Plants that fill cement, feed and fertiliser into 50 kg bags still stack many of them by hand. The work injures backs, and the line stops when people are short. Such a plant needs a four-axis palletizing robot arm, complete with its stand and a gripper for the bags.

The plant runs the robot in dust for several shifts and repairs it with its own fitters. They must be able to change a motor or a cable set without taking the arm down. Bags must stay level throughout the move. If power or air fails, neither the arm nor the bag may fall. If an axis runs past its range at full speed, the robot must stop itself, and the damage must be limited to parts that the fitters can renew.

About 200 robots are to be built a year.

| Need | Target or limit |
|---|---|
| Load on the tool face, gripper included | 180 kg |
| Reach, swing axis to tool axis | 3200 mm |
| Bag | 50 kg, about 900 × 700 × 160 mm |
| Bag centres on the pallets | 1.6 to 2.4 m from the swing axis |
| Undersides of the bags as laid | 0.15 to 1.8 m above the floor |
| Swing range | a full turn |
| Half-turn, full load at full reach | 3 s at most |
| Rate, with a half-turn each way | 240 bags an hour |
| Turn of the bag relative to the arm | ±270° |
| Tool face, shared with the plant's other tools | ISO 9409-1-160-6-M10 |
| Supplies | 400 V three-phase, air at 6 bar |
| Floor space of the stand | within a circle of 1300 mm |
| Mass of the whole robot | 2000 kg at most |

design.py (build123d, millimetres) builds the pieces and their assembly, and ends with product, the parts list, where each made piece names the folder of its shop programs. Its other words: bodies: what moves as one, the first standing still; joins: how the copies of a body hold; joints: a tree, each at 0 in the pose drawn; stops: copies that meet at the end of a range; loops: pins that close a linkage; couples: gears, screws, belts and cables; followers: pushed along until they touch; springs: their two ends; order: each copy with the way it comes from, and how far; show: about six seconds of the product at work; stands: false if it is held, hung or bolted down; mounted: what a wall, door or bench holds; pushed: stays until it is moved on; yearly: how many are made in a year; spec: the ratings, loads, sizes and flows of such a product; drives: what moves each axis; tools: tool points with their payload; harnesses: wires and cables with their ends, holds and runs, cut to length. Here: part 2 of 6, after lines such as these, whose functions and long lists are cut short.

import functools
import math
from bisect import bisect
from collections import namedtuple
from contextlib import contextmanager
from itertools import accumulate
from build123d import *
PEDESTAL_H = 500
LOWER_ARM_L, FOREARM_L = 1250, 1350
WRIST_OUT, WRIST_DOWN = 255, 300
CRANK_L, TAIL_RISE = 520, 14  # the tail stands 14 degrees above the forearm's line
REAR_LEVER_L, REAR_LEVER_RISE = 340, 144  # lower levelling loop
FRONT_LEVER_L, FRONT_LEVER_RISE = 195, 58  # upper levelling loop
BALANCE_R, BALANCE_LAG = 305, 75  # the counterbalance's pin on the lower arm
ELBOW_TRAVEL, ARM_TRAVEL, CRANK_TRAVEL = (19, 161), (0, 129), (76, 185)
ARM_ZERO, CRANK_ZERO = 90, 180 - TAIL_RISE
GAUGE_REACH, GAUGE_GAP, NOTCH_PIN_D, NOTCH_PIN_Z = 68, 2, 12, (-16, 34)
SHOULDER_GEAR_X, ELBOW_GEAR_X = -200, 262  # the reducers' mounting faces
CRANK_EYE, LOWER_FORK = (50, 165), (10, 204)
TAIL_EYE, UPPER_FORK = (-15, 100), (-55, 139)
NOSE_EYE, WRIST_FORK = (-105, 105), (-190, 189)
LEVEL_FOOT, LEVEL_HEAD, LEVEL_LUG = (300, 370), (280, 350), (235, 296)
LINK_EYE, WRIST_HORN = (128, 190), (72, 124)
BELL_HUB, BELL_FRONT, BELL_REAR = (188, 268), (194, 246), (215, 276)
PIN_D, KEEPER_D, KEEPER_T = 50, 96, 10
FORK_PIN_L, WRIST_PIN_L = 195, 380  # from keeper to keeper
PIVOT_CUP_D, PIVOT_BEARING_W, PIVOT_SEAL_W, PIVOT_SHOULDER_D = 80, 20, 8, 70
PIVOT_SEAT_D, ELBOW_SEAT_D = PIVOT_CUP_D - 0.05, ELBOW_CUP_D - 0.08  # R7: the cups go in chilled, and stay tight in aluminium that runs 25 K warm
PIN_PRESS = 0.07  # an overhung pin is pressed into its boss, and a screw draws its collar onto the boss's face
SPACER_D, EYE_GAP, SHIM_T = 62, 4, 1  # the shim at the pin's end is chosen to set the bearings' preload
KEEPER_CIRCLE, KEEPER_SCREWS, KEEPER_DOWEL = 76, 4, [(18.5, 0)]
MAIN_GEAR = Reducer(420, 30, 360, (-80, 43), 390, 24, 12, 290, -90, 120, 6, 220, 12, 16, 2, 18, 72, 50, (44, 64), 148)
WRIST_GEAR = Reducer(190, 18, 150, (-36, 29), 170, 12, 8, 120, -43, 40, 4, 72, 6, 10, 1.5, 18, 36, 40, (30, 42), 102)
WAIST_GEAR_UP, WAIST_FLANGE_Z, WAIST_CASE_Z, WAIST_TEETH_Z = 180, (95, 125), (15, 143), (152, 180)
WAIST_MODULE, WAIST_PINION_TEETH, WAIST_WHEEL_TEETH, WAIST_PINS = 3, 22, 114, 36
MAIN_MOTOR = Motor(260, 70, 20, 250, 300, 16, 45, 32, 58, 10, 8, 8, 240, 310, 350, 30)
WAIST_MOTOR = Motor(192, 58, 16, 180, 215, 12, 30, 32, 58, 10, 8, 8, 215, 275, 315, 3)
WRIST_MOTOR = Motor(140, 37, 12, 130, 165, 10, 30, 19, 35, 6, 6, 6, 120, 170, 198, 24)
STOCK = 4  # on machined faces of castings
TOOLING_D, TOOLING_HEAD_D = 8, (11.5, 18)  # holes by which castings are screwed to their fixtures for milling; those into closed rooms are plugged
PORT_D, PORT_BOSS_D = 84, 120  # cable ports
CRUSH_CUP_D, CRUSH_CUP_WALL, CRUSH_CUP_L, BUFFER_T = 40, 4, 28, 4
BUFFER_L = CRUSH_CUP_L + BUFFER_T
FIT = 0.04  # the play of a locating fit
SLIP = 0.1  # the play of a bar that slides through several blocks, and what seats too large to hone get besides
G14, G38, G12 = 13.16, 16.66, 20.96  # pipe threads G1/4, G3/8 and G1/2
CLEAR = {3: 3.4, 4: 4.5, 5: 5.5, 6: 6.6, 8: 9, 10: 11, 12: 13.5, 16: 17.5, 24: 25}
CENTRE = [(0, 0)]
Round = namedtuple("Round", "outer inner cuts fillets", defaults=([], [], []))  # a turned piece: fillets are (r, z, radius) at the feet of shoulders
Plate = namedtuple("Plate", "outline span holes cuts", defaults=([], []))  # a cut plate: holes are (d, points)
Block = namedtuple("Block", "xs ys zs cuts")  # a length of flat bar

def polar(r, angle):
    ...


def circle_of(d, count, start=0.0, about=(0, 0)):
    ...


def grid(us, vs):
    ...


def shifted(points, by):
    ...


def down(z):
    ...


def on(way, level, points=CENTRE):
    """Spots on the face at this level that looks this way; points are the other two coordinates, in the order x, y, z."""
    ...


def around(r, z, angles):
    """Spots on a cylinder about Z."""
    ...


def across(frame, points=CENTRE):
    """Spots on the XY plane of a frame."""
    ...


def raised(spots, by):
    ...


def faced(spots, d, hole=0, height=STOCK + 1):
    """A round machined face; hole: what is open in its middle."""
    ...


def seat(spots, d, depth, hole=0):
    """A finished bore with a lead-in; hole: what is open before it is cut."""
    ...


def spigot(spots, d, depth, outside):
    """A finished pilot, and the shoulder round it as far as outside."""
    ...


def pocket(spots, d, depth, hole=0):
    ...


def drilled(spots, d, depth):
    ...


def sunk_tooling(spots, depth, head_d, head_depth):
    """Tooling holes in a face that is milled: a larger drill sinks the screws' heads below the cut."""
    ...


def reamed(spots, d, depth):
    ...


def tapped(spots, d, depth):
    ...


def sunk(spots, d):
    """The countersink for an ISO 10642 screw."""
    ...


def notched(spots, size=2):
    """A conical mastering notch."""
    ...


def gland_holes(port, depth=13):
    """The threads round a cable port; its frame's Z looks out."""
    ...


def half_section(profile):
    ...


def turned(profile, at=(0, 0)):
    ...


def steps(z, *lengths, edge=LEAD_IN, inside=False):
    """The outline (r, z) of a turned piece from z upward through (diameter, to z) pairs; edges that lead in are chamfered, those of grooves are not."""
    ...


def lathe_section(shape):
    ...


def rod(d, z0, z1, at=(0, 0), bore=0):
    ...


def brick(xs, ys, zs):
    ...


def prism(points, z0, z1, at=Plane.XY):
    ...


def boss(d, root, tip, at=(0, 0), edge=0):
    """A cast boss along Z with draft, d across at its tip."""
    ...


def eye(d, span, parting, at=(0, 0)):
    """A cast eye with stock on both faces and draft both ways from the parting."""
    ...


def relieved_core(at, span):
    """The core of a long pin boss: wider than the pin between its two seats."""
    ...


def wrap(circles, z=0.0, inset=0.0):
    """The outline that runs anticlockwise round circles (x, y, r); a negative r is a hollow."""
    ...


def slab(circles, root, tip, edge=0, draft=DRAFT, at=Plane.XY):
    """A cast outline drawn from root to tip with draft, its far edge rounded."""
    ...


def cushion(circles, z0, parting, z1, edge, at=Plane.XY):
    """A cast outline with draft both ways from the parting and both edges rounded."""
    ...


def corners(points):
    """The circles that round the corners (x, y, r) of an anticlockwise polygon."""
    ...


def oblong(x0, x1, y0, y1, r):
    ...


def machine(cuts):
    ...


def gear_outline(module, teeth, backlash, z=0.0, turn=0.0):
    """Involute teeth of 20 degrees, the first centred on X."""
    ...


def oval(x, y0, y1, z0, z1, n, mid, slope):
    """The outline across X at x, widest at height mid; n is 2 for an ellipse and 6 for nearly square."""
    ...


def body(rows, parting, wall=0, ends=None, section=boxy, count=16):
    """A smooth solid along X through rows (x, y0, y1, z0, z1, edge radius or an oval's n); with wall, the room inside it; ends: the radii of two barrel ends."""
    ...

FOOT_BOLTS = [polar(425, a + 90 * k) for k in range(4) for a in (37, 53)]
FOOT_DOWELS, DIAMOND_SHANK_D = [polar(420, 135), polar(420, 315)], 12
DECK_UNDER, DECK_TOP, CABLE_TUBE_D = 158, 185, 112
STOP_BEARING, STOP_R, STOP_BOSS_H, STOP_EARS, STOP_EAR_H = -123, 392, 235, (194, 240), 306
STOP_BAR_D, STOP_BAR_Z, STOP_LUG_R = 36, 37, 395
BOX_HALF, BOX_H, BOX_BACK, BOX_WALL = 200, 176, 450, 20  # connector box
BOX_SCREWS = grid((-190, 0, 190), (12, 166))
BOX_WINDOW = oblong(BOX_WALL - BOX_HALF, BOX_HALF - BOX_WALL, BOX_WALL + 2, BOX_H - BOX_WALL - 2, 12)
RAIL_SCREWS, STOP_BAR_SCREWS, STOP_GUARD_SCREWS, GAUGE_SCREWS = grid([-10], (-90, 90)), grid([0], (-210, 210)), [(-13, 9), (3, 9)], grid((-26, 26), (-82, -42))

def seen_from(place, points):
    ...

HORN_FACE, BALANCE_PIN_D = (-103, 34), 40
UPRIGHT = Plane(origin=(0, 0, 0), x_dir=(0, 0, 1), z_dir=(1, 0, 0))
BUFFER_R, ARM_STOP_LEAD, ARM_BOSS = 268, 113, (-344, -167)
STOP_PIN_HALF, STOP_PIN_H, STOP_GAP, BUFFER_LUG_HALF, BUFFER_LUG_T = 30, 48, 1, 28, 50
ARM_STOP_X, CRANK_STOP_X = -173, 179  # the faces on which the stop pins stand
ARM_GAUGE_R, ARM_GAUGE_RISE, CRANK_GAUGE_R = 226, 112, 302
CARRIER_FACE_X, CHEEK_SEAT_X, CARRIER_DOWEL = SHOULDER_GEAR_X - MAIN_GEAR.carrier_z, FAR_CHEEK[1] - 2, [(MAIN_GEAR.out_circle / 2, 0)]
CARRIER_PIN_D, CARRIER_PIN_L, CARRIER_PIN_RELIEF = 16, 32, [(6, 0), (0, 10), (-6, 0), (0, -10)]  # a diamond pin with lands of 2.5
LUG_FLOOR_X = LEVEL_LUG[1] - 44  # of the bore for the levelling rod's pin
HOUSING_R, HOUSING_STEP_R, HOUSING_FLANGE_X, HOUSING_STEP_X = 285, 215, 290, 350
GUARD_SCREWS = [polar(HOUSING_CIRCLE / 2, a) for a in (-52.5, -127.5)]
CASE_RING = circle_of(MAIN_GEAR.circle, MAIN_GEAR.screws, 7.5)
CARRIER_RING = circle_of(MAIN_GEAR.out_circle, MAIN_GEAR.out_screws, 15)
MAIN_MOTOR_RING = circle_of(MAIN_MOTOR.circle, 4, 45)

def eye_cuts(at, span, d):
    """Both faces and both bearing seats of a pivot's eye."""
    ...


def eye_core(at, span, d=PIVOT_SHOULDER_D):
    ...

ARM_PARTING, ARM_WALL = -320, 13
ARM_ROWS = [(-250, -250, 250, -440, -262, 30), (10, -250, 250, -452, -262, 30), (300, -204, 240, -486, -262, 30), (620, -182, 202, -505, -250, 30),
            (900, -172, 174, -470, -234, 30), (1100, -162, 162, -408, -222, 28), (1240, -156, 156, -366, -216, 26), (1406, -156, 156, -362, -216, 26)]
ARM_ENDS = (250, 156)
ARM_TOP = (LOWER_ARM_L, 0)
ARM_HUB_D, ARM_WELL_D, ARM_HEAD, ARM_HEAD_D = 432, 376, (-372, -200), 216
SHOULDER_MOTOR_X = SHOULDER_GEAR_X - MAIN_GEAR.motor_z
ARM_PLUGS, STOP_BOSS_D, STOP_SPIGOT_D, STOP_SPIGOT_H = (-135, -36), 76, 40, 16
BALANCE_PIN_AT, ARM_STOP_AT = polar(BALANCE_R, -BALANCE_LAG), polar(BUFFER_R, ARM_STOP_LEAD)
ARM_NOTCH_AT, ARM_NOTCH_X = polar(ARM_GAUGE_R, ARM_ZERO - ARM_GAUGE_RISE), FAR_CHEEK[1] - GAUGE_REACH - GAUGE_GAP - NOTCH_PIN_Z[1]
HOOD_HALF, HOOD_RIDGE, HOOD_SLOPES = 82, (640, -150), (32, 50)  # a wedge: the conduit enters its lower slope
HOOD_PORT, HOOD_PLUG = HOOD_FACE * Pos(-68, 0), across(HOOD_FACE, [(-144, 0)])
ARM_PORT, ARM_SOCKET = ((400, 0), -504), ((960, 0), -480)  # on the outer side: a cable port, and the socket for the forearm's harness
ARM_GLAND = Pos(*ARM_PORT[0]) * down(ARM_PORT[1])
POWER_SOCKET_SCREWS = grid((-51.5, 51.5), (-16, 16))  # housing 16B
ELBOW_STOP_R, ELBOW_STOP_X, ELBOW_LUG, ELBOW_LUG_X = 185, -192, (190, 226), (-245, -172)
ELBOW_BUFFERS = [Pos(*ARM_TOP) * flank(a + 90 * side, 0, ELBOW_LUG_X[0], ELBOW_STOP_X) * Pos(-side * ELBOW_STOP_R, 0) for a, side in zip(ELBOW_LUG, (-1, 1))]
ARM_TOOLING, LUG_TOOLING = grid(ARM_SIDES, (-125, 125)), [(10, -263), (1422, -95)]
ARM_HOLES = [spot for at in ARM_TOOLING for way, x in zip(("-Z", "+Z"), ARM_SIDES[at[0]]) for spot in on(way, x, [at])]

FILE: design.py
ARM_CUTS = [
    drilled(raised(ARM_HOLES, 2), TOOLING_D, 20),
    drilled(on("+Z", ARM_PARTING + 24, LUG_TOOLING), TOOLING_D, 45),
    drilled(on("+Z", ARM_PARTING + 16, LUG_TOOLING[1:]), 20, 34),  # the eye by which the arm alone is lifted
    faced(on("+Z", SHOULDER_GEAR_X), MAIN_GEAR.flange_d + 3, hole=340),
    seat(on("+Z", SHOULDER_GEAR_X), MAIN_GEAR.case_d, 46, hole=346),
    tapped(on("+Z", SHOULDER_GEAR_X, CASE_RING), 12, 28),
    faced(on("+Z", ARM_STOP_X, [ARM_STOP_AT]), STOP_BOSS_D + 10),
    seat(on("+Z", ARM_STOP_X, [ARM_STOP_AT]), STOP_SPIGOT_D, STOP_SPIGOT_H + 1),
    tapped(on("+Z", ARM_STOP_X, [ARM_STOP_AT]), 16, 60),
    *[cut for way, z in zip(("-Z", "+Z"), ARM_BOSS) for cut in (faced(on(way, z, [BALANCE_PIN_AT]), 84, hole=30), seat(on(way, z, [BALANCE_PIN_AT]), BALANCE_PIN_D, 44, hole=32))],
    tapped(around(ARM_HUB_D / 2 + 2, -252, ARM_PLUGS), G14, 14),
    drilled(around(ARM_HUB_D / 2 + 2, -252, ARM_PLUGS), 7, 52),
    faced(on("+Z", ARM_NOTCH_X, [ARM_NOTCH_AT]), 36),
    reamed(on("+Z", ARM_NOTCH_X, [ARM_NOTCH_AT]), NOTCH_PIN_D, 18),
    tapped(HOOD_PLUG, G12, 18),
    tapped([spot for frame in ELBOW_BUFFERS for spot in across(frame)], 8, 15),
    gland_holes(HOOD_PORT, ARM_WALL + 4),
    gland_holes(ARM_GLAND),
    faced(on("+Z", ARM_HEAD[1], [ARM_TOP]), ARM_HEAD_D + 8, hole=130),
    seat(on("+Z", ARM_HEAD[1], [ARM_TOP]), ELBOW_SEAT_D, 46, hole=138),
    faced(on("-Z", ARM_HEAD[0], [ARM_TOP]), ARM_HEAD_D + 8, hole=130, height=30),
    seat(on("-Z", ARM_HEAD[0], [ARM_TOP]), ELBOW_SEAT_D, 59, hole=138),
    tapped(on("-Z", ARM_HEAD[0], circle_of(184, 6, 0, ARM_TOP)), 8, 18),
    faced(on("-Z", SHOULDER_MOTOR_X), 342, hole=220),
    seat(on("-Z", SHOULDER_MOTOR_X), MAIN_MOTOR.pilot_d, 5, hole=226),
    tapped(on("-Z", SHOULDER_MOTOR_X, MAIN_MOTOR_RING), 16, 28),
    *[faced(on("-Z", x, [at]), PORT_BOSS_D + 14, hole=30) for at, x in (ARM_PORT, ARM_SOCKET)],
    seat(on("-Z", ARM_PORT[1], ARM_PORT[:1]), PORT_D, 24, hole=76),
    tapped(on("-Z", ARM_SOCKET[1], shifted(POWER_SOCKET_SCREWS, ARM_SOCKET[0])), 4, 9),
]


def hood(wall=0):
    ridge = (HOOD_RIDGE[0] - 0.2 * wall, HOOD_RIDGE[1] - 1.3 * wall)
    gable = [ridge, *shifted([polar(300, 180 + HOOD_SLOPES[0]), polar(210, -HOOD_SLOPES[1])], ridge)]
    return slab(oblong(380, 800, wall - HOOD_HALF, HOOD_HALF - wall, 20), -285, -140, draft=6) & slab(corners([(*p, 14) for p in gable]), -100, 100, draft=0, at=Plane.XZ)


@functools.cache
def lower_arm_casting():
    with BuildPart() as casting:
        add(body(ARM_ROWS, ARM_PARTING, ends=ARM_ENDS))
        add(boss(ARM_HUB_D, ARM_PARTING + 10, SHOULDER_GEAR_X + STOCK))
        add(eye(ARM_HEAD_D, ARM_HEAD, ARM_PARTING, ARM_TOP))
        lug = corners([(*polar(ELBOW_STOP_R + r, ELBOW_LUG[k]), 5) for r, k in ((-26, 0), (26, 0), (26, 1), (-26, 1))])
        add([hood(), Pos(*ARM_TOP) * slab(lug, *ELBOW_LUG_X), boss(24, ARM_PARTING + 40, ARM_NOTCH_X + STOCK, ARM_NOTCH_AT)])
        add(cushion([(*BALANCE_PIN_AT, 34), (176, -200, 12), (-23, -220, 12)], ARM_PARTING - 16, ARM_PARTING, ARM_PARTING + 24, 5))
        add(eye(76, ARM_BOSS, ARM_PARTING, BALANCE_PIN_AT))
        add(eye(STOP_BOSS_D, (ARM_PARTING - 10, ARM_STOP_X), ARM_PARTING, ARM_STOP_AT))
        for post, bearing in ((ARM_STOP_AT, ARM_STOP_LEAD), (BALANCE_PIN_AT, -BALANCE_LAG)):
            for splay in (-26, 26):
                add(slab([(*polar(200, bearing + splay), 13), (*post, 13)], ARM_PARTING, SHOULDER_GEAR_X - 6))
        add(cushion([(1340, -110, 20), (1425, -95, 26), (1380, -20, 20)], ARM_PARTING - 16, ARM_PARTING, ARM_PARTING + 16, 6))  # lifting lug
        add([boss(PORT_BOSS_D + 8, -380, x - STOCK, at) for at, x in (ARM_PORT, ARM_SOCKET)])
    return casting.part


@functools.cache
def lower_arm_cores():
    with BuildPart() as room:
        add(body(ARM_ROWS, ARM_PARTING, ARM_WALL, ARM_ENDS))
        add(turned([(0, -520), (202, -520), (202, -290), (212, -270), (212, -200), (0, -200)]), mode=Mode.SUBTRACT)
        add(rod(206, -400, -180, ARM_TOP) + rod(ARM_HEAD_D + 32, -440, ARM_HEAD[0] + ARM_WALL, ARM_TOP), mode=Mode.SUBTRACT)
        add(Pos(*ARM_TOP) * slab([(*polar(ELBOW_STOP_R, a), 6) for a in ELBOW_LUG], -440, -200, draft=0), mode=Mode.SUBTRACT)  # a web under the buffers' lug
        add(slab([(*ARM_STOP_AT, 24), (*polar(228, ARM_STOP_LEAD), 14)], ARM_PARTING, -280) + boss(42, ARM_PARTING + 5, ARM_STOP_X - 55, ARM_STOP_AT, edge=6))  # the stop's boss is hollow
        add([hood(ARM_WALL) + HOOD_PORT * rod(PORT_D, -40, 2), rod(76, ARM_PORT[1] - 30, -340, ARM_PORT[0]), Pos(*ARM_SOCKET[0]) * slab(oblong(-45, 45, -19, 19, 4), ARM_SOCKET[1] - 30, -340, draft=0)])
    well = turned([(0, -170), (175, -170), (173, -296), (165, -305), (132, -305), (113, -322), (113, SHOULDER_MOTOR_X - STOCK), (167, SHOULDER_MOTOR_X - STOCK),
                   (170, SHOULDER_MOTOR_X + 2), (ARM_WELL_D / 2 - 3, SHOULDER_MOTOR_X + 2), (ARM_WELL_D / 2, SHOULDER_MOTOR_X - 2), (ARM_WELL_D / 2 + 3, -510), (0, -510)])
    return room.part, well, eye_core(ARM_TOP, (ARM_HEAD[0] - 20, ARM_HEAD[1]), 138), relieved_core(BALANCE_PIN_AT, ARM_BOSS)


def make_lower_arm():
    with BuildPart() as arm:
        add(lower_arm_casting())
        add(list(lower_arm_cores()), mode=Mode.SUBTRACT)
        machine(ARM_CUTS)
    return arm.part


CRANK_PARTING, CRANK_RIM_X, CRANK_WEB_X, CRANK_SEAT_X = 148, 66, 144, 146
CRANK_FACE_X = ELBOW_GEAR_X + MAIN_GEAR.carrier_z
CRANK_TIP = (CRANK_L, 0)
CRANK_OUTLINE = [(0, 0, 152), (300, -80, 40), (*CRANK_TIP, 54), (320, 236, -200)]
CRANK_RECESS = [(0, 0, 137), (298, -78, 26), (425, -23, 46), (320, 236, -215)]
CRANK_TOOLING = [(170, -90), (170, 50), (330, -70), (410, -20)]
CRANK_CUTS = [
    faced(on("+Z", CRANK_FACE_X), 300),
    seat(on("+Z", CRANK_FACE_X), MAIN_GEAR.pilot_d, MAIN_GEAR.pilot_h + 1),
    drilled(on("+Z", CRANK_FACE_X, CARRIER_RING), CLEAR[16], 30),
    faced(on("-Z", CRANK_SEAT_X, CARRIER_RING), 32, height=3),
    reamed(on("+Z", CRANK_FACE_X, CARRIER_DOWEL), CARRIER_PIN_D, 30),
    reamed(on("+Z", CRANK_STOP_X, [(CRANK_GAUGE_R, 0)]), NOTCH_PIN_D, 23),
    faced(on("+Z", CRANK_STOP_X, [(BUFFER_R + 6, 0)]), STOP_BOSS_D + 20),
    seat(on("+Z", CRANK_STOP_X, [(BUFFER_R, 0)]), STOP_SPIGOT_D, STOP_SPIGOT_H + 1),
    tapped(on("+Z", CRANK_STOP_X, [(BUFFER_R, 0)]), 16, 54),
    drilled(on("+Z", 161, CRANK_TOOLING), TOOLING_D, 19),
    *eye_cuts([CRANK_TIP], CRANK_EYE, 124),
]


@functools.cache
def crank_casting():
    with BuildPart() as casting:
        add(cushion(CRANK_OUTLINE, CRANK_RIM_X, CRANK_PARTING, 161, 5))
        add(slab(CRANK_RECESS, CRANK_RIM_X - 2, CRANK_WEB_X, edge=8), mode=Mode.SUBTRACT)
        add(boss(288, CRANK_PARTING, CRANK_FACE_X + STOCK))
        add(eye(STOP_BOSS_D, (124, CRANK_STOP_X), CRANK_PARTING, (BUFFER_R, 0)))
        add(boss(26, CRANK_PARTING, CRANK_STOP_X + STOCK, (CRANK_GAUGE_R, 0)))
        add(eye(114, CRANK_EYE, CRANK_PARTING, CRANK_TIP))
    return casting.part


def make_crank():
    with BuildPart() as crank:
        add(crank_casting())
        add(eye_core(CRANK_TIP, CRANK_EYE), mode=Mode.SUBTRACT)
        machine(CRANK_CUTS)
    return crank.part


DRIVE_PARTING, DRIVE_WEB_X = 100, 148
# Under the upper fork the front wall stands back, and clears the forearm's hub when the elbow's crush cup is folded
DRIVE_ROWS = [(0, -54, 54, 14, 201, 12), (130, -150, -4, 18, 199, 12), (310, -232, -86, 46, 186, 14), (520, -258, -115, 52, 182, 16),
              (850, -220, -84, -12, 176, 16), (1090, -146, 2, -48, 156, 12), (1250, -54, 54, -51, 136, 12)]
DRIVE_RECESS = corners([(160, -146, 14), (330, -226, 300), (540, -246, 600), (830, -212, 600), (1030, -150, 14), (966, -70, 14), (810, -106, 600), (520, -136, 600), (320, -106, 300),
                        (190, -50, 14)])  # on the inner side
FORKS = [(CENTRE[0], LOWER_FORK, CRANK_EYE), (ARM_TOP, UPPER_FORK, TAIL_EYE)]
FORK_SLOTS = [[(-90, -200), (120, -200), (215, 90), (-90, 90)], [(1060, -200), (1340, -200), (1340, 90), (918, 90)]]
DRIVE_TOOLING = [(215, -90), (330, -205), (780, -200), (945, -96)]
DRIVE_CUTS = [
    drilled(on("-Z", DRIVE_WEB_X, DRIVE_TOOLING), TOOLING_D, 50),
    *[cut for at, fork, _ in FORKS for way, z in zip(("-Z", "+Z"), fork) for cut in (faced(on(way, z, [at]), 124, hole=50), seat(on(way, z, [at]), SPACER_D, 38, hole=52))],
    *[tapped(on("-Z", fork[0], circle_of(KEEPER_CIRCLE, KEEPER_SCREWS, 45, at)), 6, 13) for at, fork, _ in FORKS],
]


@functools.cache
def drive_rod_casting():
    with BuildPart() as casting:
        add(body(DRIVE_ROWS, DRIVE_PARTING))
        add([eye(118, fork, DRIVE_PARTING, at) for at, fork, _ in FORKS])
    return casting.part


def drive_rod_cores():
    slots = [cushion(corners([(*p, 8) for p in slot]), inner[0] - EYE_GAP, DRIVE_PARTING, inner[1] + EYE_GAP, 1) + eye_core(at, fork, 52) for slot, (at, fork, inner) in zip(FORK_SLOTS, FORKS)]
    return [*slots, slab(DRIVE_RECESS, -70, DRIVE_WEB_X, edge=6, draft=0)]


def make_drive_rod():
    with BuildPart() as drive_rod:
        add(drive_rod_casting())
        add(drive_rod_cores(), mode=Mode.SUBTRACT)
        machine(DRIVE_CUTS)
    return drive_rod.part


LEVEL_PARTING = 325
LEVEL_ROWS = [(0, -54, 52, 304, 366, 12), (150, -124, 3, 304, 366, 12), (280, -168, -40, 304, 366, 12), (560, -200, -58, 304, 366, 12), (820, -186, -42, 299, 361, 12),
              (1050, -134, 2, 291, 353, 12), (1250, -54, 52, 284, 346, 12)]
LEVEL_EYES = [(CENTRE[0], LEVEL_FOOT), (ARM_TOP, LEVEL_HEAD)]
LEVEL_RECESS = corners([(80, -74, 16), (270, -154, 500), (560, -190, 900), (830, -161, 900), (1170, -62, 16), (1170, 16, 16), (830, -57, 900), (560, -80, 900), (280, -62, 500), (80, 4, 16)])  # on the inner side
LEVEL_TOOLING = [(130, -45), (500, -150), (750, -140), (1120, -30)]
LEVEL_CUTS = [drilled(on("-Z", LEVEL_PARTING - 1, LEVEL_TOOLING), TOOLING_D, 45), *(cut for at, span in LEVEL_EYES for cut in eye_cuts([at], span, 130))]


@functools.cache
def levelling_rod_casting():
    with BuildPart() as casting:
        add(body(LEVEL_ROWS, LEVEL_PARTING))
        add([eye(120, span, LEVEL_PARTING, at) for at, span in LEVEL_EYES])
        add(slab(LEVEL_RECESS, 280, LEVEL_PARTING - 1, edge=10), mode=Mode.SUBTRACT)
    return casting.part


def make_levelling_rod():
    with BuildPart() as levelling_rod:
        add(levelling_rod_casting())
        add([eye_core(at, span) for at, span in LEVEL_EYES], mode=Mode.SUBTRACT)
        machine(LEVEL_CUTS)
    return levelling_rod.part


BELL_PARTING = 220
BELL_FRONT_AT, BELL_REAR_AT = polar(FRONT_LEVER_L, -FRONT_LEVER_RISE), polar(REAR_LEVER_L, -REAR_LEVER_RISE)
BELL_OUTLINE = [(*BELL_FRONT_AT, 98), (150, -22, -48), (0, 0, 80), (-160, 10, -62), (-250, -130, 45), (*BELL_REAR_AT, 66), (-110, -180, 100)]
BELL_RECESS = [(-10, -205, 32), (-20, -130, 25), (-110, -98, 22), (-180, -130, 22), (-175, -228, 22)]  # on the inner side
BELL_TOOLING = [(-180, -130), (-110, -98), (-5, -210)]
BELL_CUTS = [
    drilled(on("+Z", 242, BELL_TOOLING), TOOLING_D, 27),
    *eye_cuts(CENTRE, BELL_HUB, 180),
    *[faced(on(way, z, [BELL_FRONT_AT]), 140, hole=40) for way, z in zip(("-Z", "+Z"), BELL_FRONT)],
    faced(on("-Z", BELL_REAR[0], [BELL_REAR_AT]), 102, hole=40),
    faced(on("+Z", BELL_REAR[1], [BELL_REAR_AT]), 126, hole=40),
    seat(on("+Z", BELL_FRONT[1], [BELL_FRONT_AT]), PIN_D, 57, hole=42),
    seat(on("+Z", BELL_REAR[1], [BELL_REAR_AT]), PIN_D, 66, hole=42),
]


@functools.cache
def bell_crank_casting():
    with BuildPart() as casting:
        add(cushion(BELL_OUTLINE, 196, BELL_PARTING, 242, 12))
        add(slab(BELL_RECESS, 194, 218, edge=8), mode=Mode.SUBTRACT)
        add(slab(oblong(-140, -25, -235, -130, 10), 244, 236, edge=2, draft=5), mode=Mode.SUBTRACT)
        add(boss(104, 190, BELL_REAR[0] - STOCK, BELL_REAR_AT), mode=Mode.SUBTRACT)
        add([eye(168, BELL_HUB, BELL_PARTING), eye(130, BELL_FRONT, BELL_PARTING, BELL_FRONT_AT), boss(118, BELL_PARTING + 5, BELL_REAR[1] + STOCK, BELL_REAR_AT)])
    return casting.part


def bell_crank_cores():
    return [eye_core(CENTRE[0], BELL_HUB), eye_core(BELL_FRONT_AT, BELL_FRONT, 42), eye_core(BELL_REAR_AT, BELL_REAR, 42)]


def make_bell_crank():
    with BuildPart() as bell_crank:
        add(bell_crank_casting())
        add(bell_crank_cores(), mode=Mode.SUBTRACT)
        machine(BELL_CUTS)
    return bell_crank.part


FOREARM_PARTING, FOREARM_WALL, FOREARM_SIDE = 35, 10, 96
TAIL_AT, NOSE_AT = polar(CRANK_L, 180 + TAIL_RISE), (FOREARM_L, 0)
FOREARM_ROWS = [(*row, FOREARM_SIDE, r) for *row, r in ((-590, -212, -40, -11, 20), (-495, -216, -36, -11, 20), (-370, -238, -10, -11, 22), (-240, -251, 56, -16, 24), (-110, -260, 176, -152, 26),
                (0, -260, 194, -166, 26), (170, -246, 152, -164, 26), (430, -190, 124, -145, 24), (800, -114, 108, -116, 22), (1150, -78, 94, -99, 20), (1340, -74, 76, -96, 20), (1424, -74, 74, -96, 20))]
FOREARM_ENDS = (86, 74)
HORN_RELIEF, HORN_RELIEF_X = [(1110, -130, 50), (1270, -130, 50), (1181, -92, 62)], 57  # for the wrist's horn when the forearm hangs plumb
FOREARM_HUB, SHAFT_RING, HUB_RING = (-172, 94), circle_of(176, 12, 15), circle_of(222, 12, 15)
FAR_HUB_X, FAR_HUB_BORE = -136, 110  # the far hub's inner face; it is cast solid under a riser, and bored afterwards
TOP_PORT, TOP_PORT_Y = (-10, FOREARM_PARTING), -278
FOREARM_PORTS = [((560, -20), -146), ((1040, 6), -112)]  # on the far side
NOSE_GLAND = Pos(*FOREARM_PORTS[1][0]) * down(FOREARM_PORTS[1][1])
ELBOW_HORN, ELBOW_HORN_X = [(125, 0, 5), (211, 0, 5), (205, 40, 10), (70, 104, 5)], (-100, -210)  # out from the elbow's axis, and back from the face that meets the buffer
# Inside the shell a pad backs each horn, and takes the buffer's blow into the hub
HORN_PAD, HORN_PAD_X = [(80, -25, 10), (235, -25, 20), (228, 58, 30), (60, 135, 20), (20, 60, 10)], (-180, -120)
FOREARM_TOOLING = {(-400, -125): -11, (330, -150): -153, (330, 80): -153, (1220, 30): -97}  # each with its level on the far side
FOREARM_HOLES = on("+Z", FOREARM_SIDE, FOREARM_TOOLING) + [spot for at, x in FOREARM_TOOLING.items() for spot in on("-Z", x, [at])]
FOREARM_CUTS = [
    drilled(raised(FOREARM_HOLES, 2), TOOLING_D, 20),
    gland_holes(NOSE_GLAND),
    *eye_cuts([TAIL_AT], TAIL_EYE, 130),
    *eye_cuts([NOSE_AT], NOSE_EYE, 130),
    faced(on("-Z", FOREARM_HUB[0]), 232),
    pocket(on("-Z", FOREARM_HUB[0]), FAR_HUB_BORE, FAR_HUB_X + STOCK - FOREARM_HUB[0]),
    seat(on("-Z", FOREARM_HUB[0]), 120, 10, hole=FAR_HUB_BORE),
    tapped(on("-Z", FOREARM_HUB[0], SHAFT_RING), 12, 26),
    faced(on("+Z", FOREARM_HUB[1]), 262, hole=170),
    seat(on("+Z", FOREARM_HUB[1]), 200, 12, hole=176),
    tapped(on("+Z", FOREARM_HUB[1], HUB_RING), 8, 21),
    *[cut for at, x in FOREARM_PORTS for cut in (faced(on("-Z", x, [at]), PORT_BOSS_D + 6, hole=70), seat(on("-Z", x, [at]), PORT_D, 24, hole=76))],
]


def elbow_horns(plan=ELBOW_HORN, span=ELBOW_HORN_X):
    """Both horns, or their pads. Each horn touches its buffer on the lower arm at one end of the elbow's travel."""
    return [Rot(0, 0, bearing + bend - CRANK_ZERO) * slab(corners([(x, side * (y + BUFFER_L - 2.5), r) for x, y, r in plan[::side]]), *span)
            for bearing, bend, side in zip(ELBOW_LUG, ELBOW_TRAVEL, (-1, 1))]

@functools.cache
def forearm_casting():
    with BuildPart() as casting:
        add(body(FOREARM_ROWS, FOREARM_PARTING, ends=FOREARM_ENDS))
        add([eye(120, TAIL_EYE, FOREARM_PARTING, TAIL_AT), eye(120, NOSE_EYE, FOREARM_PARTING, NOSE_AT)])
        add([boss(224, -120, FOREARM_HUB[0] - STOCK), boss(254, 60, FOREARM_HUB[1] + STOCK)])
        add([*(boss(PORT_BOSS_D, -60, x - STOCK, at) for at, x in FOREARM_PORTS), *elbow_horns()])
        add(Plane.XZ * rod(108, 230, -TOP_PORT_Y, TOP_PORT))
        add(slab(HORN_RELIEF, 110, HORN_RELIEF_X, edge=4), mode=Mode.SUBTRACT)
    return casting.part


@functools.cache
def forearm_cores():
    with BuildPart() as room:
        add(body(FOREARM_ROWS, FOREARM_PARTING, FOREARM_WALL, count=24))
        add([brick((-620, TAIL_AT[0] + 56), (-300, 300), (-200, 200)), brick((FOREARM_L - 56, 1450), (-300, 300), (-200, 200))], mode=Mode.SUBTRACT)
        add(slab([(x, y, r + FOREARM_WALL) for x, y, r in HORN_RELIEF], 110, HORN_RELIEF_X - FOREARM_WALL, edge=12), mode=Mode.SUBTRACT)
        add([boss(216, -190, FAR_HUB_X), boss(250, 110, 66), *elbow_horns(HORN_PAD, HORN_PAD_X)], mode=Mode.SUBTRACT)
        add(rod(208, -150, 80) - Plane.YZ * rod(90, -120, 120, (0, -30)), mode=Mode.SUBTRACT)  # a tube ties both hubs together
        add([rod(176, FAR_HUB_X, FOREARM_HUB[1] + 30), Plane.XZ * rod(PORT_D, 200, 30 - TOP_PORT_Y, TOP_PORT)])
        add([rod(76, x - 30, 0, at) for at, x in FOREARM_PORTS])
    return room.part, eye_core(TAIL_AT, TAIL_EYE), eye_core(NOSE_AT, NOSE_EYE)


def make_forearm():
    with BuildPart() as forearm:
        add(forearm_casting())
        add(list(forearm_cores()), mode=Mode.SUBTRACT)
        machine(FOREARM_CUTS)
    return forearm.part


# ---------------------------------------------------------------- wrist body: the origin is the middle of the tool flange's face
WRIST_WELL_D, WRIST_GEAR_Z, JOURNAL_D, WRIST_LIP_Z, LINER_Z = 204, 178, 144, 76, (79, 141)
WRIST_PIVOT = (WRIST_OUT, WRIST_DOWN)
HORN_PIVOT = (WRIST_OUT - polar(FRONT_LEVER_L, FRONT_LEVER_RISE)[0], WRIST_DOWN + polar(FRONT_LEVER_L, FRONT_LEVER_RISE)[1])
WRIST_STEPS = [(0, WRIST_LIP_Z), (90, WRIST_LIP_Z), (93, 104), (104, 110), (107, 136), (126, 142), (131, 150), (131, 165), (0, 165)]
WRIST_ROWS = [(148, -134, 134, -134, 134, 2), (230, -146, 136, -136, 137, 2.1), (310, -160, 136, -136, 140, 2.2), (390, -176, 134, -130, 134, 2.5), (500, -186, 120, -110, 118, 3.4)]
WRIST_RIM = Plane(origin=(0, 0, 398), z_dir=(-0.47, -0.36, 1))
WRIST_EARS = {side: [(10, 190, 36), (50, 182, 30), (*WRIST_PIVOT, 74), (205, 349, 42), (20, top, 30)] for side, top in ((-1, 296), (1, 359))}
EAR_PLAN = [(112, -20), (176, 170), (176, 340), (140, 340), (140, 170), (124, 96), (60, 96)]
WRIST_HORN_OUTLINE = [(60, 370, 30), (135, 370, 30), (*HORN_PIVOT, 56), (50, 450, 20)]
WRIST_WINDOW = [(118, 272, 20), (150, 320, 20), (160, 358, 16), (124, 322, 20)]
WRIST_GEAR_RING = circle_of(WRIST_GEAR.circle, WRIST_GEAR.screws, 0)
VALVE_PAD_X, VALVE_PAD_SCREWS = -140, [(-25, 235), (25, 235)]
AIR_GROOVES, AIR_BEARINGS = (95, 118), (165, 150)
AIR_PORTS = around(93, AIR_GROOVES[0], AIR_BEARINGS[:1]) + around(106.5, AIR_GROOVES[1], AIR_BEARINGS[1:])
FLANGE_GAUGE_X, FLANGE_GAUGE_Z = -JOURNAL_D / 2 - GAUGE_GAP - GAUGE_REACH, 131
FLANGE_GAUGE = on("-X", FLANGE_GAUGE_X, [(0, FLANGE_GAUGE_Z)])
WRIST_PLUGS, STOOL_PORTS = (around(r, 190, [-75, -135]) for r in (137, 98))  # capped holes lead to the reducer's grease ports
EAR_TOOLING, WELL_TOOLING = [(180, 222), (194, 368)], circle_of(166, 4, 45)
# A slip ring on the tool flange's neck brings the jaws' position signals across; a set screw holds its rotor. Its stator floats on two dowels in the wrist's lip, which only keep it from turning
SLIP_RING_D, SLIP_RING_Z, SLIP_RING_CHEEK, SLIP_RING_DOWELS, SLIP_RING_LEAD = (152, 176), (57, 72), 3, circle_of(166, 2, 90), 135
FLANGE_NECK_D, SENSOR_BOX_BEARING, SLIP_RING_SCREW_Z = 170, -45, 53
SENSOR_BOX = ((FLANGE_NECK_D / 2 + 0.5, 100), (-15, 15), (34, SLIP_RING_Z[0] + SLIP_RING_CHEEK))  # on its rotor, with a socket for each jaw
SENSOR_BOX_AT = Rot(0, 0, SENSOR_BOX_BEARING)
RATING_R, RATING_T, RATING_BEARINGS, RATING_Z = 140, 0.8, (-40, 8), (196, 260)  # the rating plate, bonded to a cast pad
WRIST_CUTS = [
    *[drilled(on(way, side * EAR_PLAN[1][0], EAR_TOOLING), TOOLING_D, 40) for way, side in (("-X", -1), ("+X", 1))],
    *sunk_tooling(on("+Z", WRIST_GEAR_Z - WRIST_GEAR.flange_t + STOCK, WELL_TOOLING), 90, TOOLING_HEAD_D[0], 12),
    faced(on("+Z", WRIST_GEAR_Z - WRIST_GEAR.flange_t), WRIST_GEAR.flange_d + 3, hole=140),
    seat(on("+Z", WRIST_GEAR_Z - WRIST_GEAR.flange_t), WRIST_GEAR.case_d, WRIST_GEAR_Z - WRIST_GEAR.flange_t - LINER_Z[0], hole=140),
    tapped(on("+Z", WRIST_GEAR_Z - WRIST_GEAR.flange_t, WRIST_GEAR_RING), 8, 18),
    *[cut for way, x in zip(("-X", "+X"), WRIST_FORK) for cut in (faced(on(way, x, [WRIST_PIVOT]), 140, hole=50), seat(on(way, x, [WRIST_PIVOT]), SPACER_D, 83, hole=52))],
    faced(on("+X", WRIST_HORN[1], [HORN_PIVOT]), 128, hole=42, height=14),
    seat(on("+X", WRIST_HORN[1], [HORN_PIVOT]), PIN_D, 57, hole=42),
    faced(on("-X", WRIST_HORN[0], [HORN_PIVOT]), 110, hole=42),
    faced(on("-X", VALVE_PAD_X, [(0, 235)]), 96),
    tapped(on("-X", VALVE_PAD_X, VALVE_PAD_SCREWS), 8, 16),
    tapped(AIR_PORTS, G14, 10),
    drilled(AIR_PORTS, 5, 34),
    drilled(WRIST_PLUGS, 20, 32),
    reamed(on("-Z", WRIST_LIP_Z, SLIP_RING_DOWELS), 6, 12),
    tapped(on("-X", WRIST_FORK[0], circle_of(KEEPER_CIRCLE, KEEPER_SCREWS, 45, WRIST_PIVOT)), 6, 13),
    tapped(FLANGE_GAUGE, 10, 23),
    drilled(FLANGE_GAUGE, CLEAR[6], GAUGE_REACH),
]


@functools.cache
def wrist_casting():
    with BuildPart() as casting:
        add(UPRIGHT * body(WRIST_ROWS, 0, section=oval, count=8))
        add([WRIST_RIM * brick((-500, 500), (-500, 500), (0, 300)), brick((-300, WRIST_HORN[0] + 16), (0, 300), (390, 600)), brick((-300, 300), (136, 300), (100, 600))], mode=Mode.SUBTRACT)
        revolve(half_section(WRIST_STEPS), Axis.Z)
        first, last = (polar(RATING_R, a)[1] for a in RATING_BEARINGS)
        add(slab(oblong(first - 4, last + 4, RATING_Z[0] - 4, RATING_Z[1] + 4, 5), 90, RATING_R + 5, at=Plane.YZ) & rod(2 * RATING_R, 0, WRIST_DOWN))
        for (side, outline), x in zip(WRIST_EARS.items(), WRIST_FORK):
            add(slab(outline, 0, side * 185, at=Plane.YZ) & prism([(side * x, y) for x, y in EAR_PLAN], 100, 450))
            add([Plane.YZ * boss(130, side * 160, x + side * STOCK, WRIST_PIVOT), Plane.YZ * boss(104, side * 150, side * (NOSE_EYE[1] + EYE_GAP), WRIST_PIVOT)])
        add(cushion(WRIST_HORN_OUTLINE, WRIST_HORN[0] + 3, 98, WRIST_HORN[1] - 3, 10, Plane.YZ))
        add([Plane.YZ * eye(104, WRIST_HORN, 98, HORN_PIVOT), Plane.YZ * boss(86, -110, VALVE_PAD_X - STOCK, (0, 235)), Plane.YZ * boss(24, -80, FLANGE_GAUGE_X, (0, FLANGE_GAUGE_Z))])
    return casting.part


@functools.cache
def wrist_cores():
    floor = WRIST_GEAR_Z - WRIST_GEAR.flange_t + STOCK
    well = turned([(0, 40), (73, 40), (73, LINER_Z[0]), (70, WRIST_LIP_Z + 7), (70, floor), (WRIST_WELL_D / 2, floor), (WRIST_WELL_D / 2 + 13, floor + 40), (WRIST_WELL_D / 2 + 13, 560), (0, 560)])
    windows = [Pos(0, 0, drop) * slab(WRIST_WINDOW, side * 123, side * 210, draft=0, at=Plane.YZ) for side, drop in ((-1, -20), (1, 0))]
    return well, Plane.YZ * eye_core(WRIST_PIVOT, WRIST_FORK, 54), Plane.YZ * rod(42, WRIST_HORN[0] - 10, WRIST_HORN[1] + 10, HORN_PIVOT), *windows


def make_wrist_body():
    with BuildPart() as wrist:
        add(wrist_casting())
        add(list(wrist_cores()), mode=Mode.SUBTRACT)
        machine(WRIST_CUTS)
    return wrist.part


# ---------------------------------------------------------------- turned pieces, plates and blocks
def round_piece(shape):
    with BuildPart() as piece:
        revolve(lathe_section(shape), Axis.Z)
        machine(shape.cuts)
    return piece.part


def plate_face(plate):
    with BuildSketch() as flat:
        add(Face(wrap(plate.outline)) if len(plate.outline) > 1 else Face(Wire.make_circle(plate.outline[0][2])))
        for d, points in plate.holes:
            with Locations(*points):
                Circle(d / 2, mode=Mode.SUBTRACT)
    return flat.sketch.face()


def plate_piece(plate, face=None):
    with BuildPart() as piece:
        extrude(Pos(0, 0, plate.span[0]) * (face or plate_face(plate)), amount=plate.span[1] - plate.span[0], dir=(0, 0, 1))
        machine(plate.cuts)
    return piece.part


def block_piece(block):
    with BuildPart() as piece:
        add(brick(block.xs, block.ys, block.zs))
        machine(block.cuts)
    return piece.part


def bent_section(points, t, r):
    """The section of a bent sheet: points run along its middle, r is the inside radius."""
    path = [Vector(p) for p in points]
    ways = [(b - a).normalized() for a, b in zip(path, path[1:])]
    radii = r if isinstance(r, list) else [r] * len(ways)
    edges, ends = [], []
    for side in (t / 2, -t / 2):
        left = [Vector(-w.Y, w.X) for w in ways]
        here = first = path[0] + left[0] * side
        for k in range(1, len(ways)):
            turn, middle = math.copysign(1, ways[k - 1].cross(ways[k]).Z), (left[k - 1] + left[k]).normalized()
            centre = path[k] + middle * (turn * (radii[k - 1] + t / 2) / middle.dot(left[k]))
            arc = [centre + n * (side - turn * (radii[k - 1] + t / 2)) for n in (left[k - 1], middle, left[k])]
            edges += [Edge.make_line(here, arc[0]), Edge.make_three_point_arc(*arc)]
            here = arc[2]
        edges.append(Edge.make_line(here, path[-1] + left[-1] * side))
        ends.append((first, path[-1] + left[-1] * side))
    return Face(Wire(edges + [Edge.make_line(a, b) for a, b in zip(*ends)]))


# ---------------------------------------------------------------- pedestal
PEDESTAL_FLATS, PEDESTAL_WALL, PEDESTAL_BEND_R, PEDESTAL_WALL_Z = 900, 8, 12, (15, 477)
PEDESTAL_TOOLING = circle_of(1050, 6)
PEDESTAL_PATH = [(0, (PEDESTAL_WALL - PEDESTAL_FLATS) / 2), *(polar((PEDESTAL_FLATS - PEDESTAL_WALL) / math.sqrt(3), a) for a in (-60, 0, 60)), (0, (PEDESTAL_FLATS - PEDESTAL_WALL) / 2)]
ANCHORS = [at for k in range(6) for at in seen_from(Rot(0, 0, 30 + 60 * k), grid([PEDESTAL_FLATS / 2 + 32], (-170, 170)))]  # twelve M20, outside the walls
PEDESTAL_FLOOR = Plate(corners([(*p, 20) for p in circle_of(1180, 6)]), (0, PEDESTAL_WALL_Z[0]), [(840, CENTRE), (22, ANCHORS)])
PEDESTAL_TOP = Plate(corners([(*p, 30) for p in circle_of(1150, 6)]), (PEDESTAL_WALL_Z[1], PEDESTAL_H + 2), [(680, CENTRE)],
                     [drilled(on("+Z", PEDESTAL_H + 2, PEDESTAL_TOOLING), TOOLING_D, 26), faced(on("+Z", PEDESTAL_H), 990, hole=680, height=2.2),
                      tapped(on("+Z", PEDESTAL_H, FOOT_BOLTS), 24, 31), *(reamed(on("+Z", PEDESTAL_H, [at]), d, 26) for at, d in zip(FOOT_DOWELS, (20, DIAMOND_SHANK_D)))])


def make_pedestal_wall():
    with BuildPart() as wall:
        extrude(Pos(0, 0, PEDESTAL_WALL_Z[0]) * bent_section(PEDESTAL_PATH, PEDESTAL_WALL, PEDESTAL_BEND_R), amount=PEDESTAL_WALL_Z[1] - PEDESTAL_WALL_Z[0], dir=(0, 0, 1))
    return wall.part


def make_pedestal_floor():
    return plate_piece(PEDESTAL_FLOOR)


def make_pedestal_top():
    return plate_piece(PEDESTAL_TOP)


# ---------------------------------------------------------------- fittings of the base
CABLE_TUBE_BORE, CABLE_TUBE_TOP = 100, 415
CABLE_TUBE = Round(steps(150, (CABLE_TUBE_D + 0.09, WAIST_GEAR_UP), (CABLE_TUBE_D - 2, CABLE_TUBE_TOP), edge=0.5), steps(150, (CABLE_TUBE_BORE, CABLE_TUBE_TOP), edge=2, inside=True))
# The turntable's lug pushes a trailing dog along a bar, so that the waist turns more than once round. In an overrun the dog folds a crush tube:
# about 127 kN over 59 mm take 7.5 kJ, and the loaded arm and its drive bring 6.2 kJ at full reach and speed. The tube is renewed afterwards
DOG_W, DOG_BUFFER_T, CRUSH_TUBE_D, CRUSH_TUBE_WALL, CRUSH_TUBE_L, RAIL_T = 60, 4, 56, 4, 84, 5
DOG_TRAVEL = STOP_EARS[0] - CRUSH_TUBE_L - 2 * DOG_BUFFER_T - DOG_W / 2
STOP_BAR = Round(steps(-230, (STOP_BAR_D - SLIP, 230), edge=1))
STOP_RAIL = Plate(oblong(-30, 30, -190, 190, 5), (0, RAIL_T), [], [drilled(on("+Z", RAIL_T, RAIL_SCREWS), CLEAR[6], RAIL_T + 1), sunk(on("+Z", RAIL_T, RAIL_SCREWS), 6)])
# On the dog X runs along the bar, Y up and Z outward.
STOP_DOG = Block((-DOG_W / 2, DOG_W / 2), (RAIL_T + 1, 104), (-27, 28), [seat(on("+X", DOG_W / 2, [(STOP_BAR_Z, 0)]), STOP_BAR_D + 0.2, DOG_W + 1)])
STOP_GUARD = Plate(corners([(-22, 0, 4), (62, 0, 8), (62, 85, 12), (20, 145, 12), (-12, 145, 8), (-12, 60, 8), (-22, 50, 4)]), (0, 5), [(CLEAR[6], STOP_GUARD_SCREWS)])
GAUGE_BLOCK = Block((-45, 45), (-101, 9), (0, 25), [drilled(on("+Z", 25, GAUGE_SCREWS), CLEAR[8], 26), tapped(on("+Z", 25), 10, 29)])

# The connector plate and all on it: X to the robot's right, Y up, Z outward
POWER_SOCKET_AT, DATA_SOCKET_AT, VALVE_SOCKET_AT, AIR_INLET_AT, EARTH_AT = (115, 60), (0, 60), (80, 120), (150, 120), (22, 94)
EARTH_BAR_SCREW, EARTH_TERMINALS = (104, 0), (30, 94)  # from the stud
GASKET_T, GASKET_GAP = 5, 3.5  # closed-cell foam, which takes up the cast face
ROUND_SOCKET_SCREWS = grid((-12.5, 12.5), (-12.5, 12.5))  # data come by an M23 socket and the valve by an M12, so that neither plug fits the other
BOARD_AT, BOARD_SIZE, BOARD_T, STANDOFF_H = (-100, 88), (130, 116), 1.6, 10
BOARD_SCREWS, BOARD_SOCKETS = grid((-60, 0, 60), (-53, 53)), [(14, 44), (-48, 46), (-48, -43), (36, -43), (36, 46)]
CONNECTOR_PLATE = Plate(oblong(-BOX_HALF, BOX_HALF, 2, BOX_H, 6), (0, 5), [(CLEAR[6], BOX_SCREWS), (23, [DATA_SOCKET_AT]), (16, [VALVE_SOCKET_AT])],
                        [tapped(on("+Z", 5, shifted(POWER_SOCKET_SCREWS, POWER_SOCKET_AT) + shifted([EARTH_BAR_SCREW], EARTH_AT)), 4, 7), tapped(on("+Z", 5, [AIR_INLET_AT]), G12, 9), tapped(on("+Z", 5, [EARTH_AT]), 8, 8),
                         tapped(on("+Z", 5, shifted(ROUND_SOCKET_SCREWS, DATA_SOCKET_AT) + shifted(ROUND_SOCKET_SCREWS, VALVE_SOCKET_AT) + shifted(BOARD_SCREWS, BOARD_AT)), 3, 7)])


def connector_plate_face():
    return (plate_face(CONNECTOR_PLATE) - Pos(*POWER_SOCKET_AT) * Face(wrap(oblong(-43, 43, -18, 18, 3)))).face()


def gasket_face():
    return (plate_face(CONNECTOR_PLATE._replace(holes=CONNECTOR_PLATE.holes[:1])) - Face(wrap(BOX_WINDOW))).face()


def make_plate_gasket():
    return plate_piece(Plate([], (0, GASKET_T)), gasket_face())


def make_connector_plate():
    return plate_piece(CONNECTOR_PLATE, connector_plate_face())


def make_resolver_board():
    with BuildPart() as board:
        with BuildSketch():
            Rectangle(*BOARD_SIZE)
            with Locations(*BOARD_SCREWS):
                Circle(1.6, mode=Mode.SUBTRACT)
        extrude(amount=BOARD_T)
    return board.part


def make_cable_tube():
    return round_piece(CABLE_TUBE)


def make_stop_rail():
    return plate_piece(STOP_RAIL)


def make_crush_tube():
    with BuildPart() as tube:
        add(rod(CRUSH_TUBE_D, 0, CRUSH_TUBE_L, bore=CRUSH_TUBE_D - 2 * CRUSH_TUBE_WALL))
    return tube.part


def make_stop_bar():
    return round_piece(STOP_BAR)


def make_stop_dog():
    return block_piece(STOP_DOG)


def make_stop_guard():
    return plate_piece(STOP_GUARD)


def make_gauge_block():
    return block_piece(GAUGE_BLOCK)


# ---------------------------------------------------------------- fittings of the turntable
CRUSH_CUP = Round(steps(0, (CRUSH_CUP_D, CRUSH_CUP_L), edge=0.5), steps(0, (CLEAR[8], CRUSH_CUP_WALL), (CRUSH_CUP_D - 2 * CRUSH_CUP_WALL, CRUSH_CUP_L), edge=0, inside=True))
STOP_PIN_SEAT = 31
STOP_PIN = Block((-25, 25), (-STOP_PIN_HALF, STOP_PIN_HALF), (-STOP_SPIGOT_H, STOP_PIN_H), [  # its spigot takes the blow
    spigot(on("-Z", -STOP_SPIGOT_H), STOP_SPIGOT_D - FIT, STOP_SPIGOT_H, 84), pocket(on("+Z", STOP_PIN_H), 26, STOP_PIN_H - STOP_PIN_SEAT, CLEAR[16]), drilled(on("+Z", STOP_PIN_SEAT), CLEAR[16], 48)])
NOTCH_PIN = Round(steps(NOTCH_PIN_Z[0], (NOTCH_PIN_D + 0.04, 0), (NOTCH_PIN_D + 2, NOTCH_PIN_Z[1]), edge=0.5), [], notched(on("+Z", NOTCH_PIN_Z[1])))
GUARD_T, GUARD_HALF, GUARD_END_X, GUARD_BENDS, GUARD_Z = 5, 112, 735, [5, 45, 45, 5], (-322, -168)
GUARD_SIDE = [(HOUSING_FLANGE_X - 1, -262), (345, -262), (570, GUARD_Z[0]), (GUARD_END_X + 9, GUARD_Z[0]), (GUARD_END_X + 9, GUARD_Z[1]), (430, GUARD_Z[1]), (365, -199), (HOUSING_FLANGE_X - 1, -199)]
GUARD_PATH = [(x, side * y) for side in (-1, 1) for x, y in [(HOUSING_FLANGE_X + GUARD_T / 2, 184), (HOUSING_FLANGE_X + GUARD_T / 2, GUARD_HALF + 8), (GUARD_END_X, GUARD_HALF + 8)][::-side]]
GUARD_CUTS = [drilled(on("+X", HOUSING_FLANGE_X + GUARD_T, GUARD_SCREWS), CLEAR[12], GUARD_T + 1), drilled(on("+X", GUARD_END_X + GUARD_T / 2, [(55, GUARD_Z[0] + 40)]), 14, GUARD_T + 1)]


def make_notch_pin():
    return round_piece(NOTCH_PIN)


def make_motor_guard():
    with BuildPart() as guard:
        extrude(Pos(0, 0, GUARD_Z[0]) * bent_section(GUARD_PATH, GUARD_T, GUARD_BENDS), amount=GUARD_Z[1] - GUARD_Z[0], dir=(0, 0, 1))
        add(prism(GUARD_SIDE, -200, 200, Plane.XZ), mode=Mode.INTERSECT)
        machine(GUARD_CUTS)
    return guard.part


def make_crush_cup():
    return round_piece(CRUSH_CUP)


def make_stop_pin():
    return block_piece(STOP_PIN)


# ---------------------------------------------------------------- pinions: Z = 0 is the motor's flange
Pinion = namedtuple("Pinion", "motor module teeth teeth_z neck_d hub_d hub_z screw_z")
MAIN_PINION = Pinion(MAIN_MOTOR, MAIN_GEAR.module, MAIN_GEAR.sun, (-105, -83), 30, 56, (-65, -10), -105)
WAIST_PINION = Pinion(WAIST_MOTOR, WAIST_MODULE, WAIST_PINION_TEETH, (-76, -42), 56, 56, (-42, -10), -67)
WRIST_PINION = Pinion(WRIST_MOTOR, WRIST_GEAR.module, WRIST_GEAR.sun, (-73, -59), 22, 36, (-41, -6), -73)
BACKLASH = 0.15


def pinion_blank(pinion, grinding=0.0):
    motor, tip_d = pinion.motor, pinion.module * (pinion.teeth + 2)
    neck = [(pinion.neck_d, pinion.hub_z[0])] * (pinion.neck_d < pinion.hub_d)
    head = [(15, pinion.screw_z)] * (pinion.screw_z > pinion.teeth_z[0])
    return Round(steps(pinion.teeth_z[0], (tip_d, pinion.teeth_z[1]), *neck, (pinion.hub_d, pinion.hub_z[1]), edge=0.5),
                 steps(pinion.teeth_z[0], *head, (CLEAR[motor.shaft_screw], -motor.shaft_l), (motor.shaft_d + motor.key_h, 4 - motor.shaft_l), (motor.shaft_d - 2 * grinding, pinion.hub_z[1]), edge=0, inside=True))


def keyway_reach(motor):
    """DIN 6885"""
    return motor.shaft_d / 2 + {8: 3.3, 6: 2.8}[motor.key_h]


def make_pinion(pinion):
    motor = pinion.motor
    with BuildPart() as gear:
        revolve(lathe_section(pinion_blank(pinion)), Axis.Z)
        with BuildSketch(Plane.XY.offset(pinion.teeth_z[0])):
            Circle(pinion.module * pinion.teeth)
            add(gear_outline(pinion.module, pinion.teeth, BACKLASH), mode=Mode.SUBTRACT)
        extrude(amount=pinion.teeth_z[1] - pinion.teeth_z[0], mode=Mode.SUBTRACT)
        add(brick((0, keyway_reach(motor)), (-motor.key_w / 2, motor.key_w / 2), (4 - motor.shaft_l, pinion.hub_z[1])), mode=Mode.SUBTRACT)
    return gear.part


def make_main_pinion():
    return make_pinion(MAIN_PINION)


def make_waist_pinion():
    return make_pinion(WAIST_PINION)


def make_wrist_pinion():
    return make_pinion(WRIST_PINION)


# ---------------------------------------------------------------- pivots
def pin_of(d, length, *cuts):
    return Round(steps(0, (d, length), edge=1), [], [tapped(on("-Z", 0) + on("+Z", length), 12, 24), *cuts])


def collar_pin(boss_span, eye_span):
    """Z = 0 is the boss's face. The pin ends 1 inside the boss; its collar is the inner seal's track, and the inner cone's shoulder."""
    foot, tip = 1 + boss_span[0] - boss_span[1], eye_span[1] - eye_span[0] + 2 * EYE_GAP - SHIM_T
    return Round(steps(foot, (PIN_D + PIN_PRESS, 0), (SPACER_D - FIT, EYE_GAP + PIVOT_SEAL_W), (PIN_D, tip), edge=1), [], [tapped(on("-Z", foot) + on("+Z", tip), 12, 24)])


def spacer_of(length, outside=SPACER_D - FIT, pin=PIN_D):
    return Round(steps(0, (outside, length), edge=0.5), steps(0, (pin + FIT, length), edge=0.5, inside=True))


LINK_PIN, ROD_PIN, LUG_PIN = collar_pin(BELL_FRONT, LINK_EYE), collar_pin(BELL_REAR, LEVEL_HEAD), collar_pin((LUG_FLOOR_X, LEVEL_LUG[1]), LEVEL_FOOT)
FORK_PIN, WRIST_PIN = (pin_of(PIN_D, length - SHIM_T, reamed(on("-Z", 0, KEEPER_DOWEL), 6, 12)) for length in (FORK_PIN_L, WRIST_PIN_L))
SPACER, FORK_SLEEVE, WRIST_SLEEVE = (spacer_of(PIVOT_SEAL_W + gap) for gap in (EYE_GAP, CRANK_EYE[0] - LOWER_FORK[0], NOSE_EYE[0] - WRIST_FORK[0]))
KEEPER = Round([(KEEPER_D / 2 - 0.5, 0), (KEEPER_D / 2, 0.5), (KEEPER_D / 2, KEEPER_T - 3), (KEEPER_D / 2 - 3, KEEPER_T)], [(6.75, 0), (6.75, KEEPER_T - 6.7), (13.45, KEEPER_T)])
KEEPER_RING = on("+Z", KEEPER_T, circle_of(KEEPER_CIRCLE, KEEPER_SCREWS, 45))
FIXED_KEEPER = KEEPER._replace(cuts=[drilled(KEEPER_RING, CLEAR[6], KEEPER_T + 1), sunk(KEEPER_RING, 6), reamed(on("+Z", KEEPER_T, KEEPER_DOWEL), 6, KEEPER_T + 2)])

# Two bearings 32020 between two lip seals; the nut is locked by three screws in its face. Grease from a nipple in the cap passes both, and leaves under the inner seal's lip
ELBOW_BEARINGS, ELBOW_BEARING_W, ELBOW_THREAD, ELBOW_NUT = (-345, -246), 32, (95, 2, -372, -349), (125, 26)
ELBOW_SHAFT_END, CAP_SEAL, CAP_SEAL_X = -388, (85, 110, 10), -385
# The forearm overhangs the shaft's two shoulders; their fillets are as large as the cones' chamfers allow
ELBOW_SHOULDERS, ELBOW_FILLET_R, ELBOW_SHAFT_BORE = [(100, ELBOW_BEARINGS[1] + ELBOW_BEARING_W), (120, -194)], 2, 50
ELBOW_SHAFT = Round(steps(ELBOW_SHAFT_END, (CAP_SEAL[0], ELBOW_THREAD[2]), (ELBOW_THREAD[0], ELBOW_THREAD[3]), (91, ELBOW_BEARINGS[0]), *ELBOW_SHOULDERS,
                          (210, FOREARM_HUB[0]), (120 - FIT, -164), edge=1),
                    steps(ELBOW_SHAFT_END, (ELBOW_SHAFT_BORE, -164), edge=3, inside=True), [pocket(on("-Z", ELBOW_SHOULDERS[1][1], SHAFT_RING), 20, 13), drilled(on("-Z", -181, SHAFT_RING), CLEAR[12], 10)],
                    [(d / 2, z, ELBOW_FILLET_R) for d, z in ELBOW_SHOULDERS])
ELBOW_CAP_X, ELBOW_HUB_X, ELBOW_TUBE_X, ELBOW_TUBE_BORE = -386, (-410, -391), -520, 66
GREASE_NIPPLE, ELBOW_GLAND_GROOVE = on("-Z", ELBOW_HUB_X[0], [(61, 0)]), (62, 10)  # the groove's diameter, and its middle from the tube's end
ELBOW_GLAND_SCREWS = around(ELBOW_GLAND_GROOVE[0] / 2 + 8, ELBOW_TUBE_X + ELBOW_GLAND_GROOVE[1], (90, 270))
ELBOW_CAP = Round(steps(ELBOW_HUB_X[0], (144, ELBOW_CAP_X), (212, ARM_HEAD[0]), (ELBOW_SEAT_D - FIT, -367)),
                  steps(ELBOW_HUB_X[0], (76, ELBOW_HUB_X[1]), (94, CAP_SEAL_X), (CAP_SEAL[1], CAP_SEAL_X + CAP_SEAL[2]), (132, -367), inside=True),
                  [drilled(on("-Z", ELBOW_CAP_X, circle_of(184, 6)), CLEAR[8], 15), tapped(GREASE_NIPPLE, 8, 10), drilled(GREASE_NIPPLE, 4, 36)])
ELBOW_TUBE = Round(steps(ELBOW_TUBE_X, (79, ELBOW_HUB_X[0]), (76.09, ELBOW_HUB_X[1]), edge=0.5), steps(ELBOW_TUBE_X, (ELBOW_TUBE_BORE, ELBOW_HUB_X[1]), edge=2, inside=True),
                   [tapped(raised(ELBOW_GLAND_SCREWS, 1), 6, 10)])
HUB_PLATE_SPAN = (77, BELL_HUB[0] - EYE_GAP)
HUB_PIN = collar_pin(HUB_PLATE_SPAN, BELL_HUB)
HUB_FLANGE_X, HUB_RING_X, HUB_FLANGE_D = 104, 112, 250  # the screws pass through ring and flange, and draw the flange onto the forearm
HUB_PLATE = Round([(52, HUB_PLATE_SPAN[0]), (57, 84), *steps(84, (200 - FIT, FOREARM_HUB[1]), (HUB_FLANGE_D, HUB_FLANGE_X)), (88, HUB_FLANGE_X), (46, 126), (46, HUB_PLATE_SPAN[1] - 1), (45, HUB_PLATE_SPAN[1])],
                  steps(HUB_PLATE_SPAN[0], (PIN_D, HUB_PLATE_SPAN[1]), inside=True), [drilled(on("+Z", HUB_FLANGE_X, HUB_RING), CLEAR[8], 11)])
CLAMP_RING = Plate([(0, 0, HUB_FLANGE_D / 2)], (HUB_FLANGE_X, HUB_RING_X), [(190, CENTRE)], [drilled(on("+Z", HUB_RING_X, HUB_RING), CLEAR[8], 9), sunk(on("+Z", HUB_RING_X, HUB_RING), 8)])

LINK_TUBE, LINK_EYE_D, LINK_TUBE_START, LINK_TUBE_Y = (100, 50, 4), 124, 28, -8  # it lies high, to pass the elbow's and the wrist's pivot
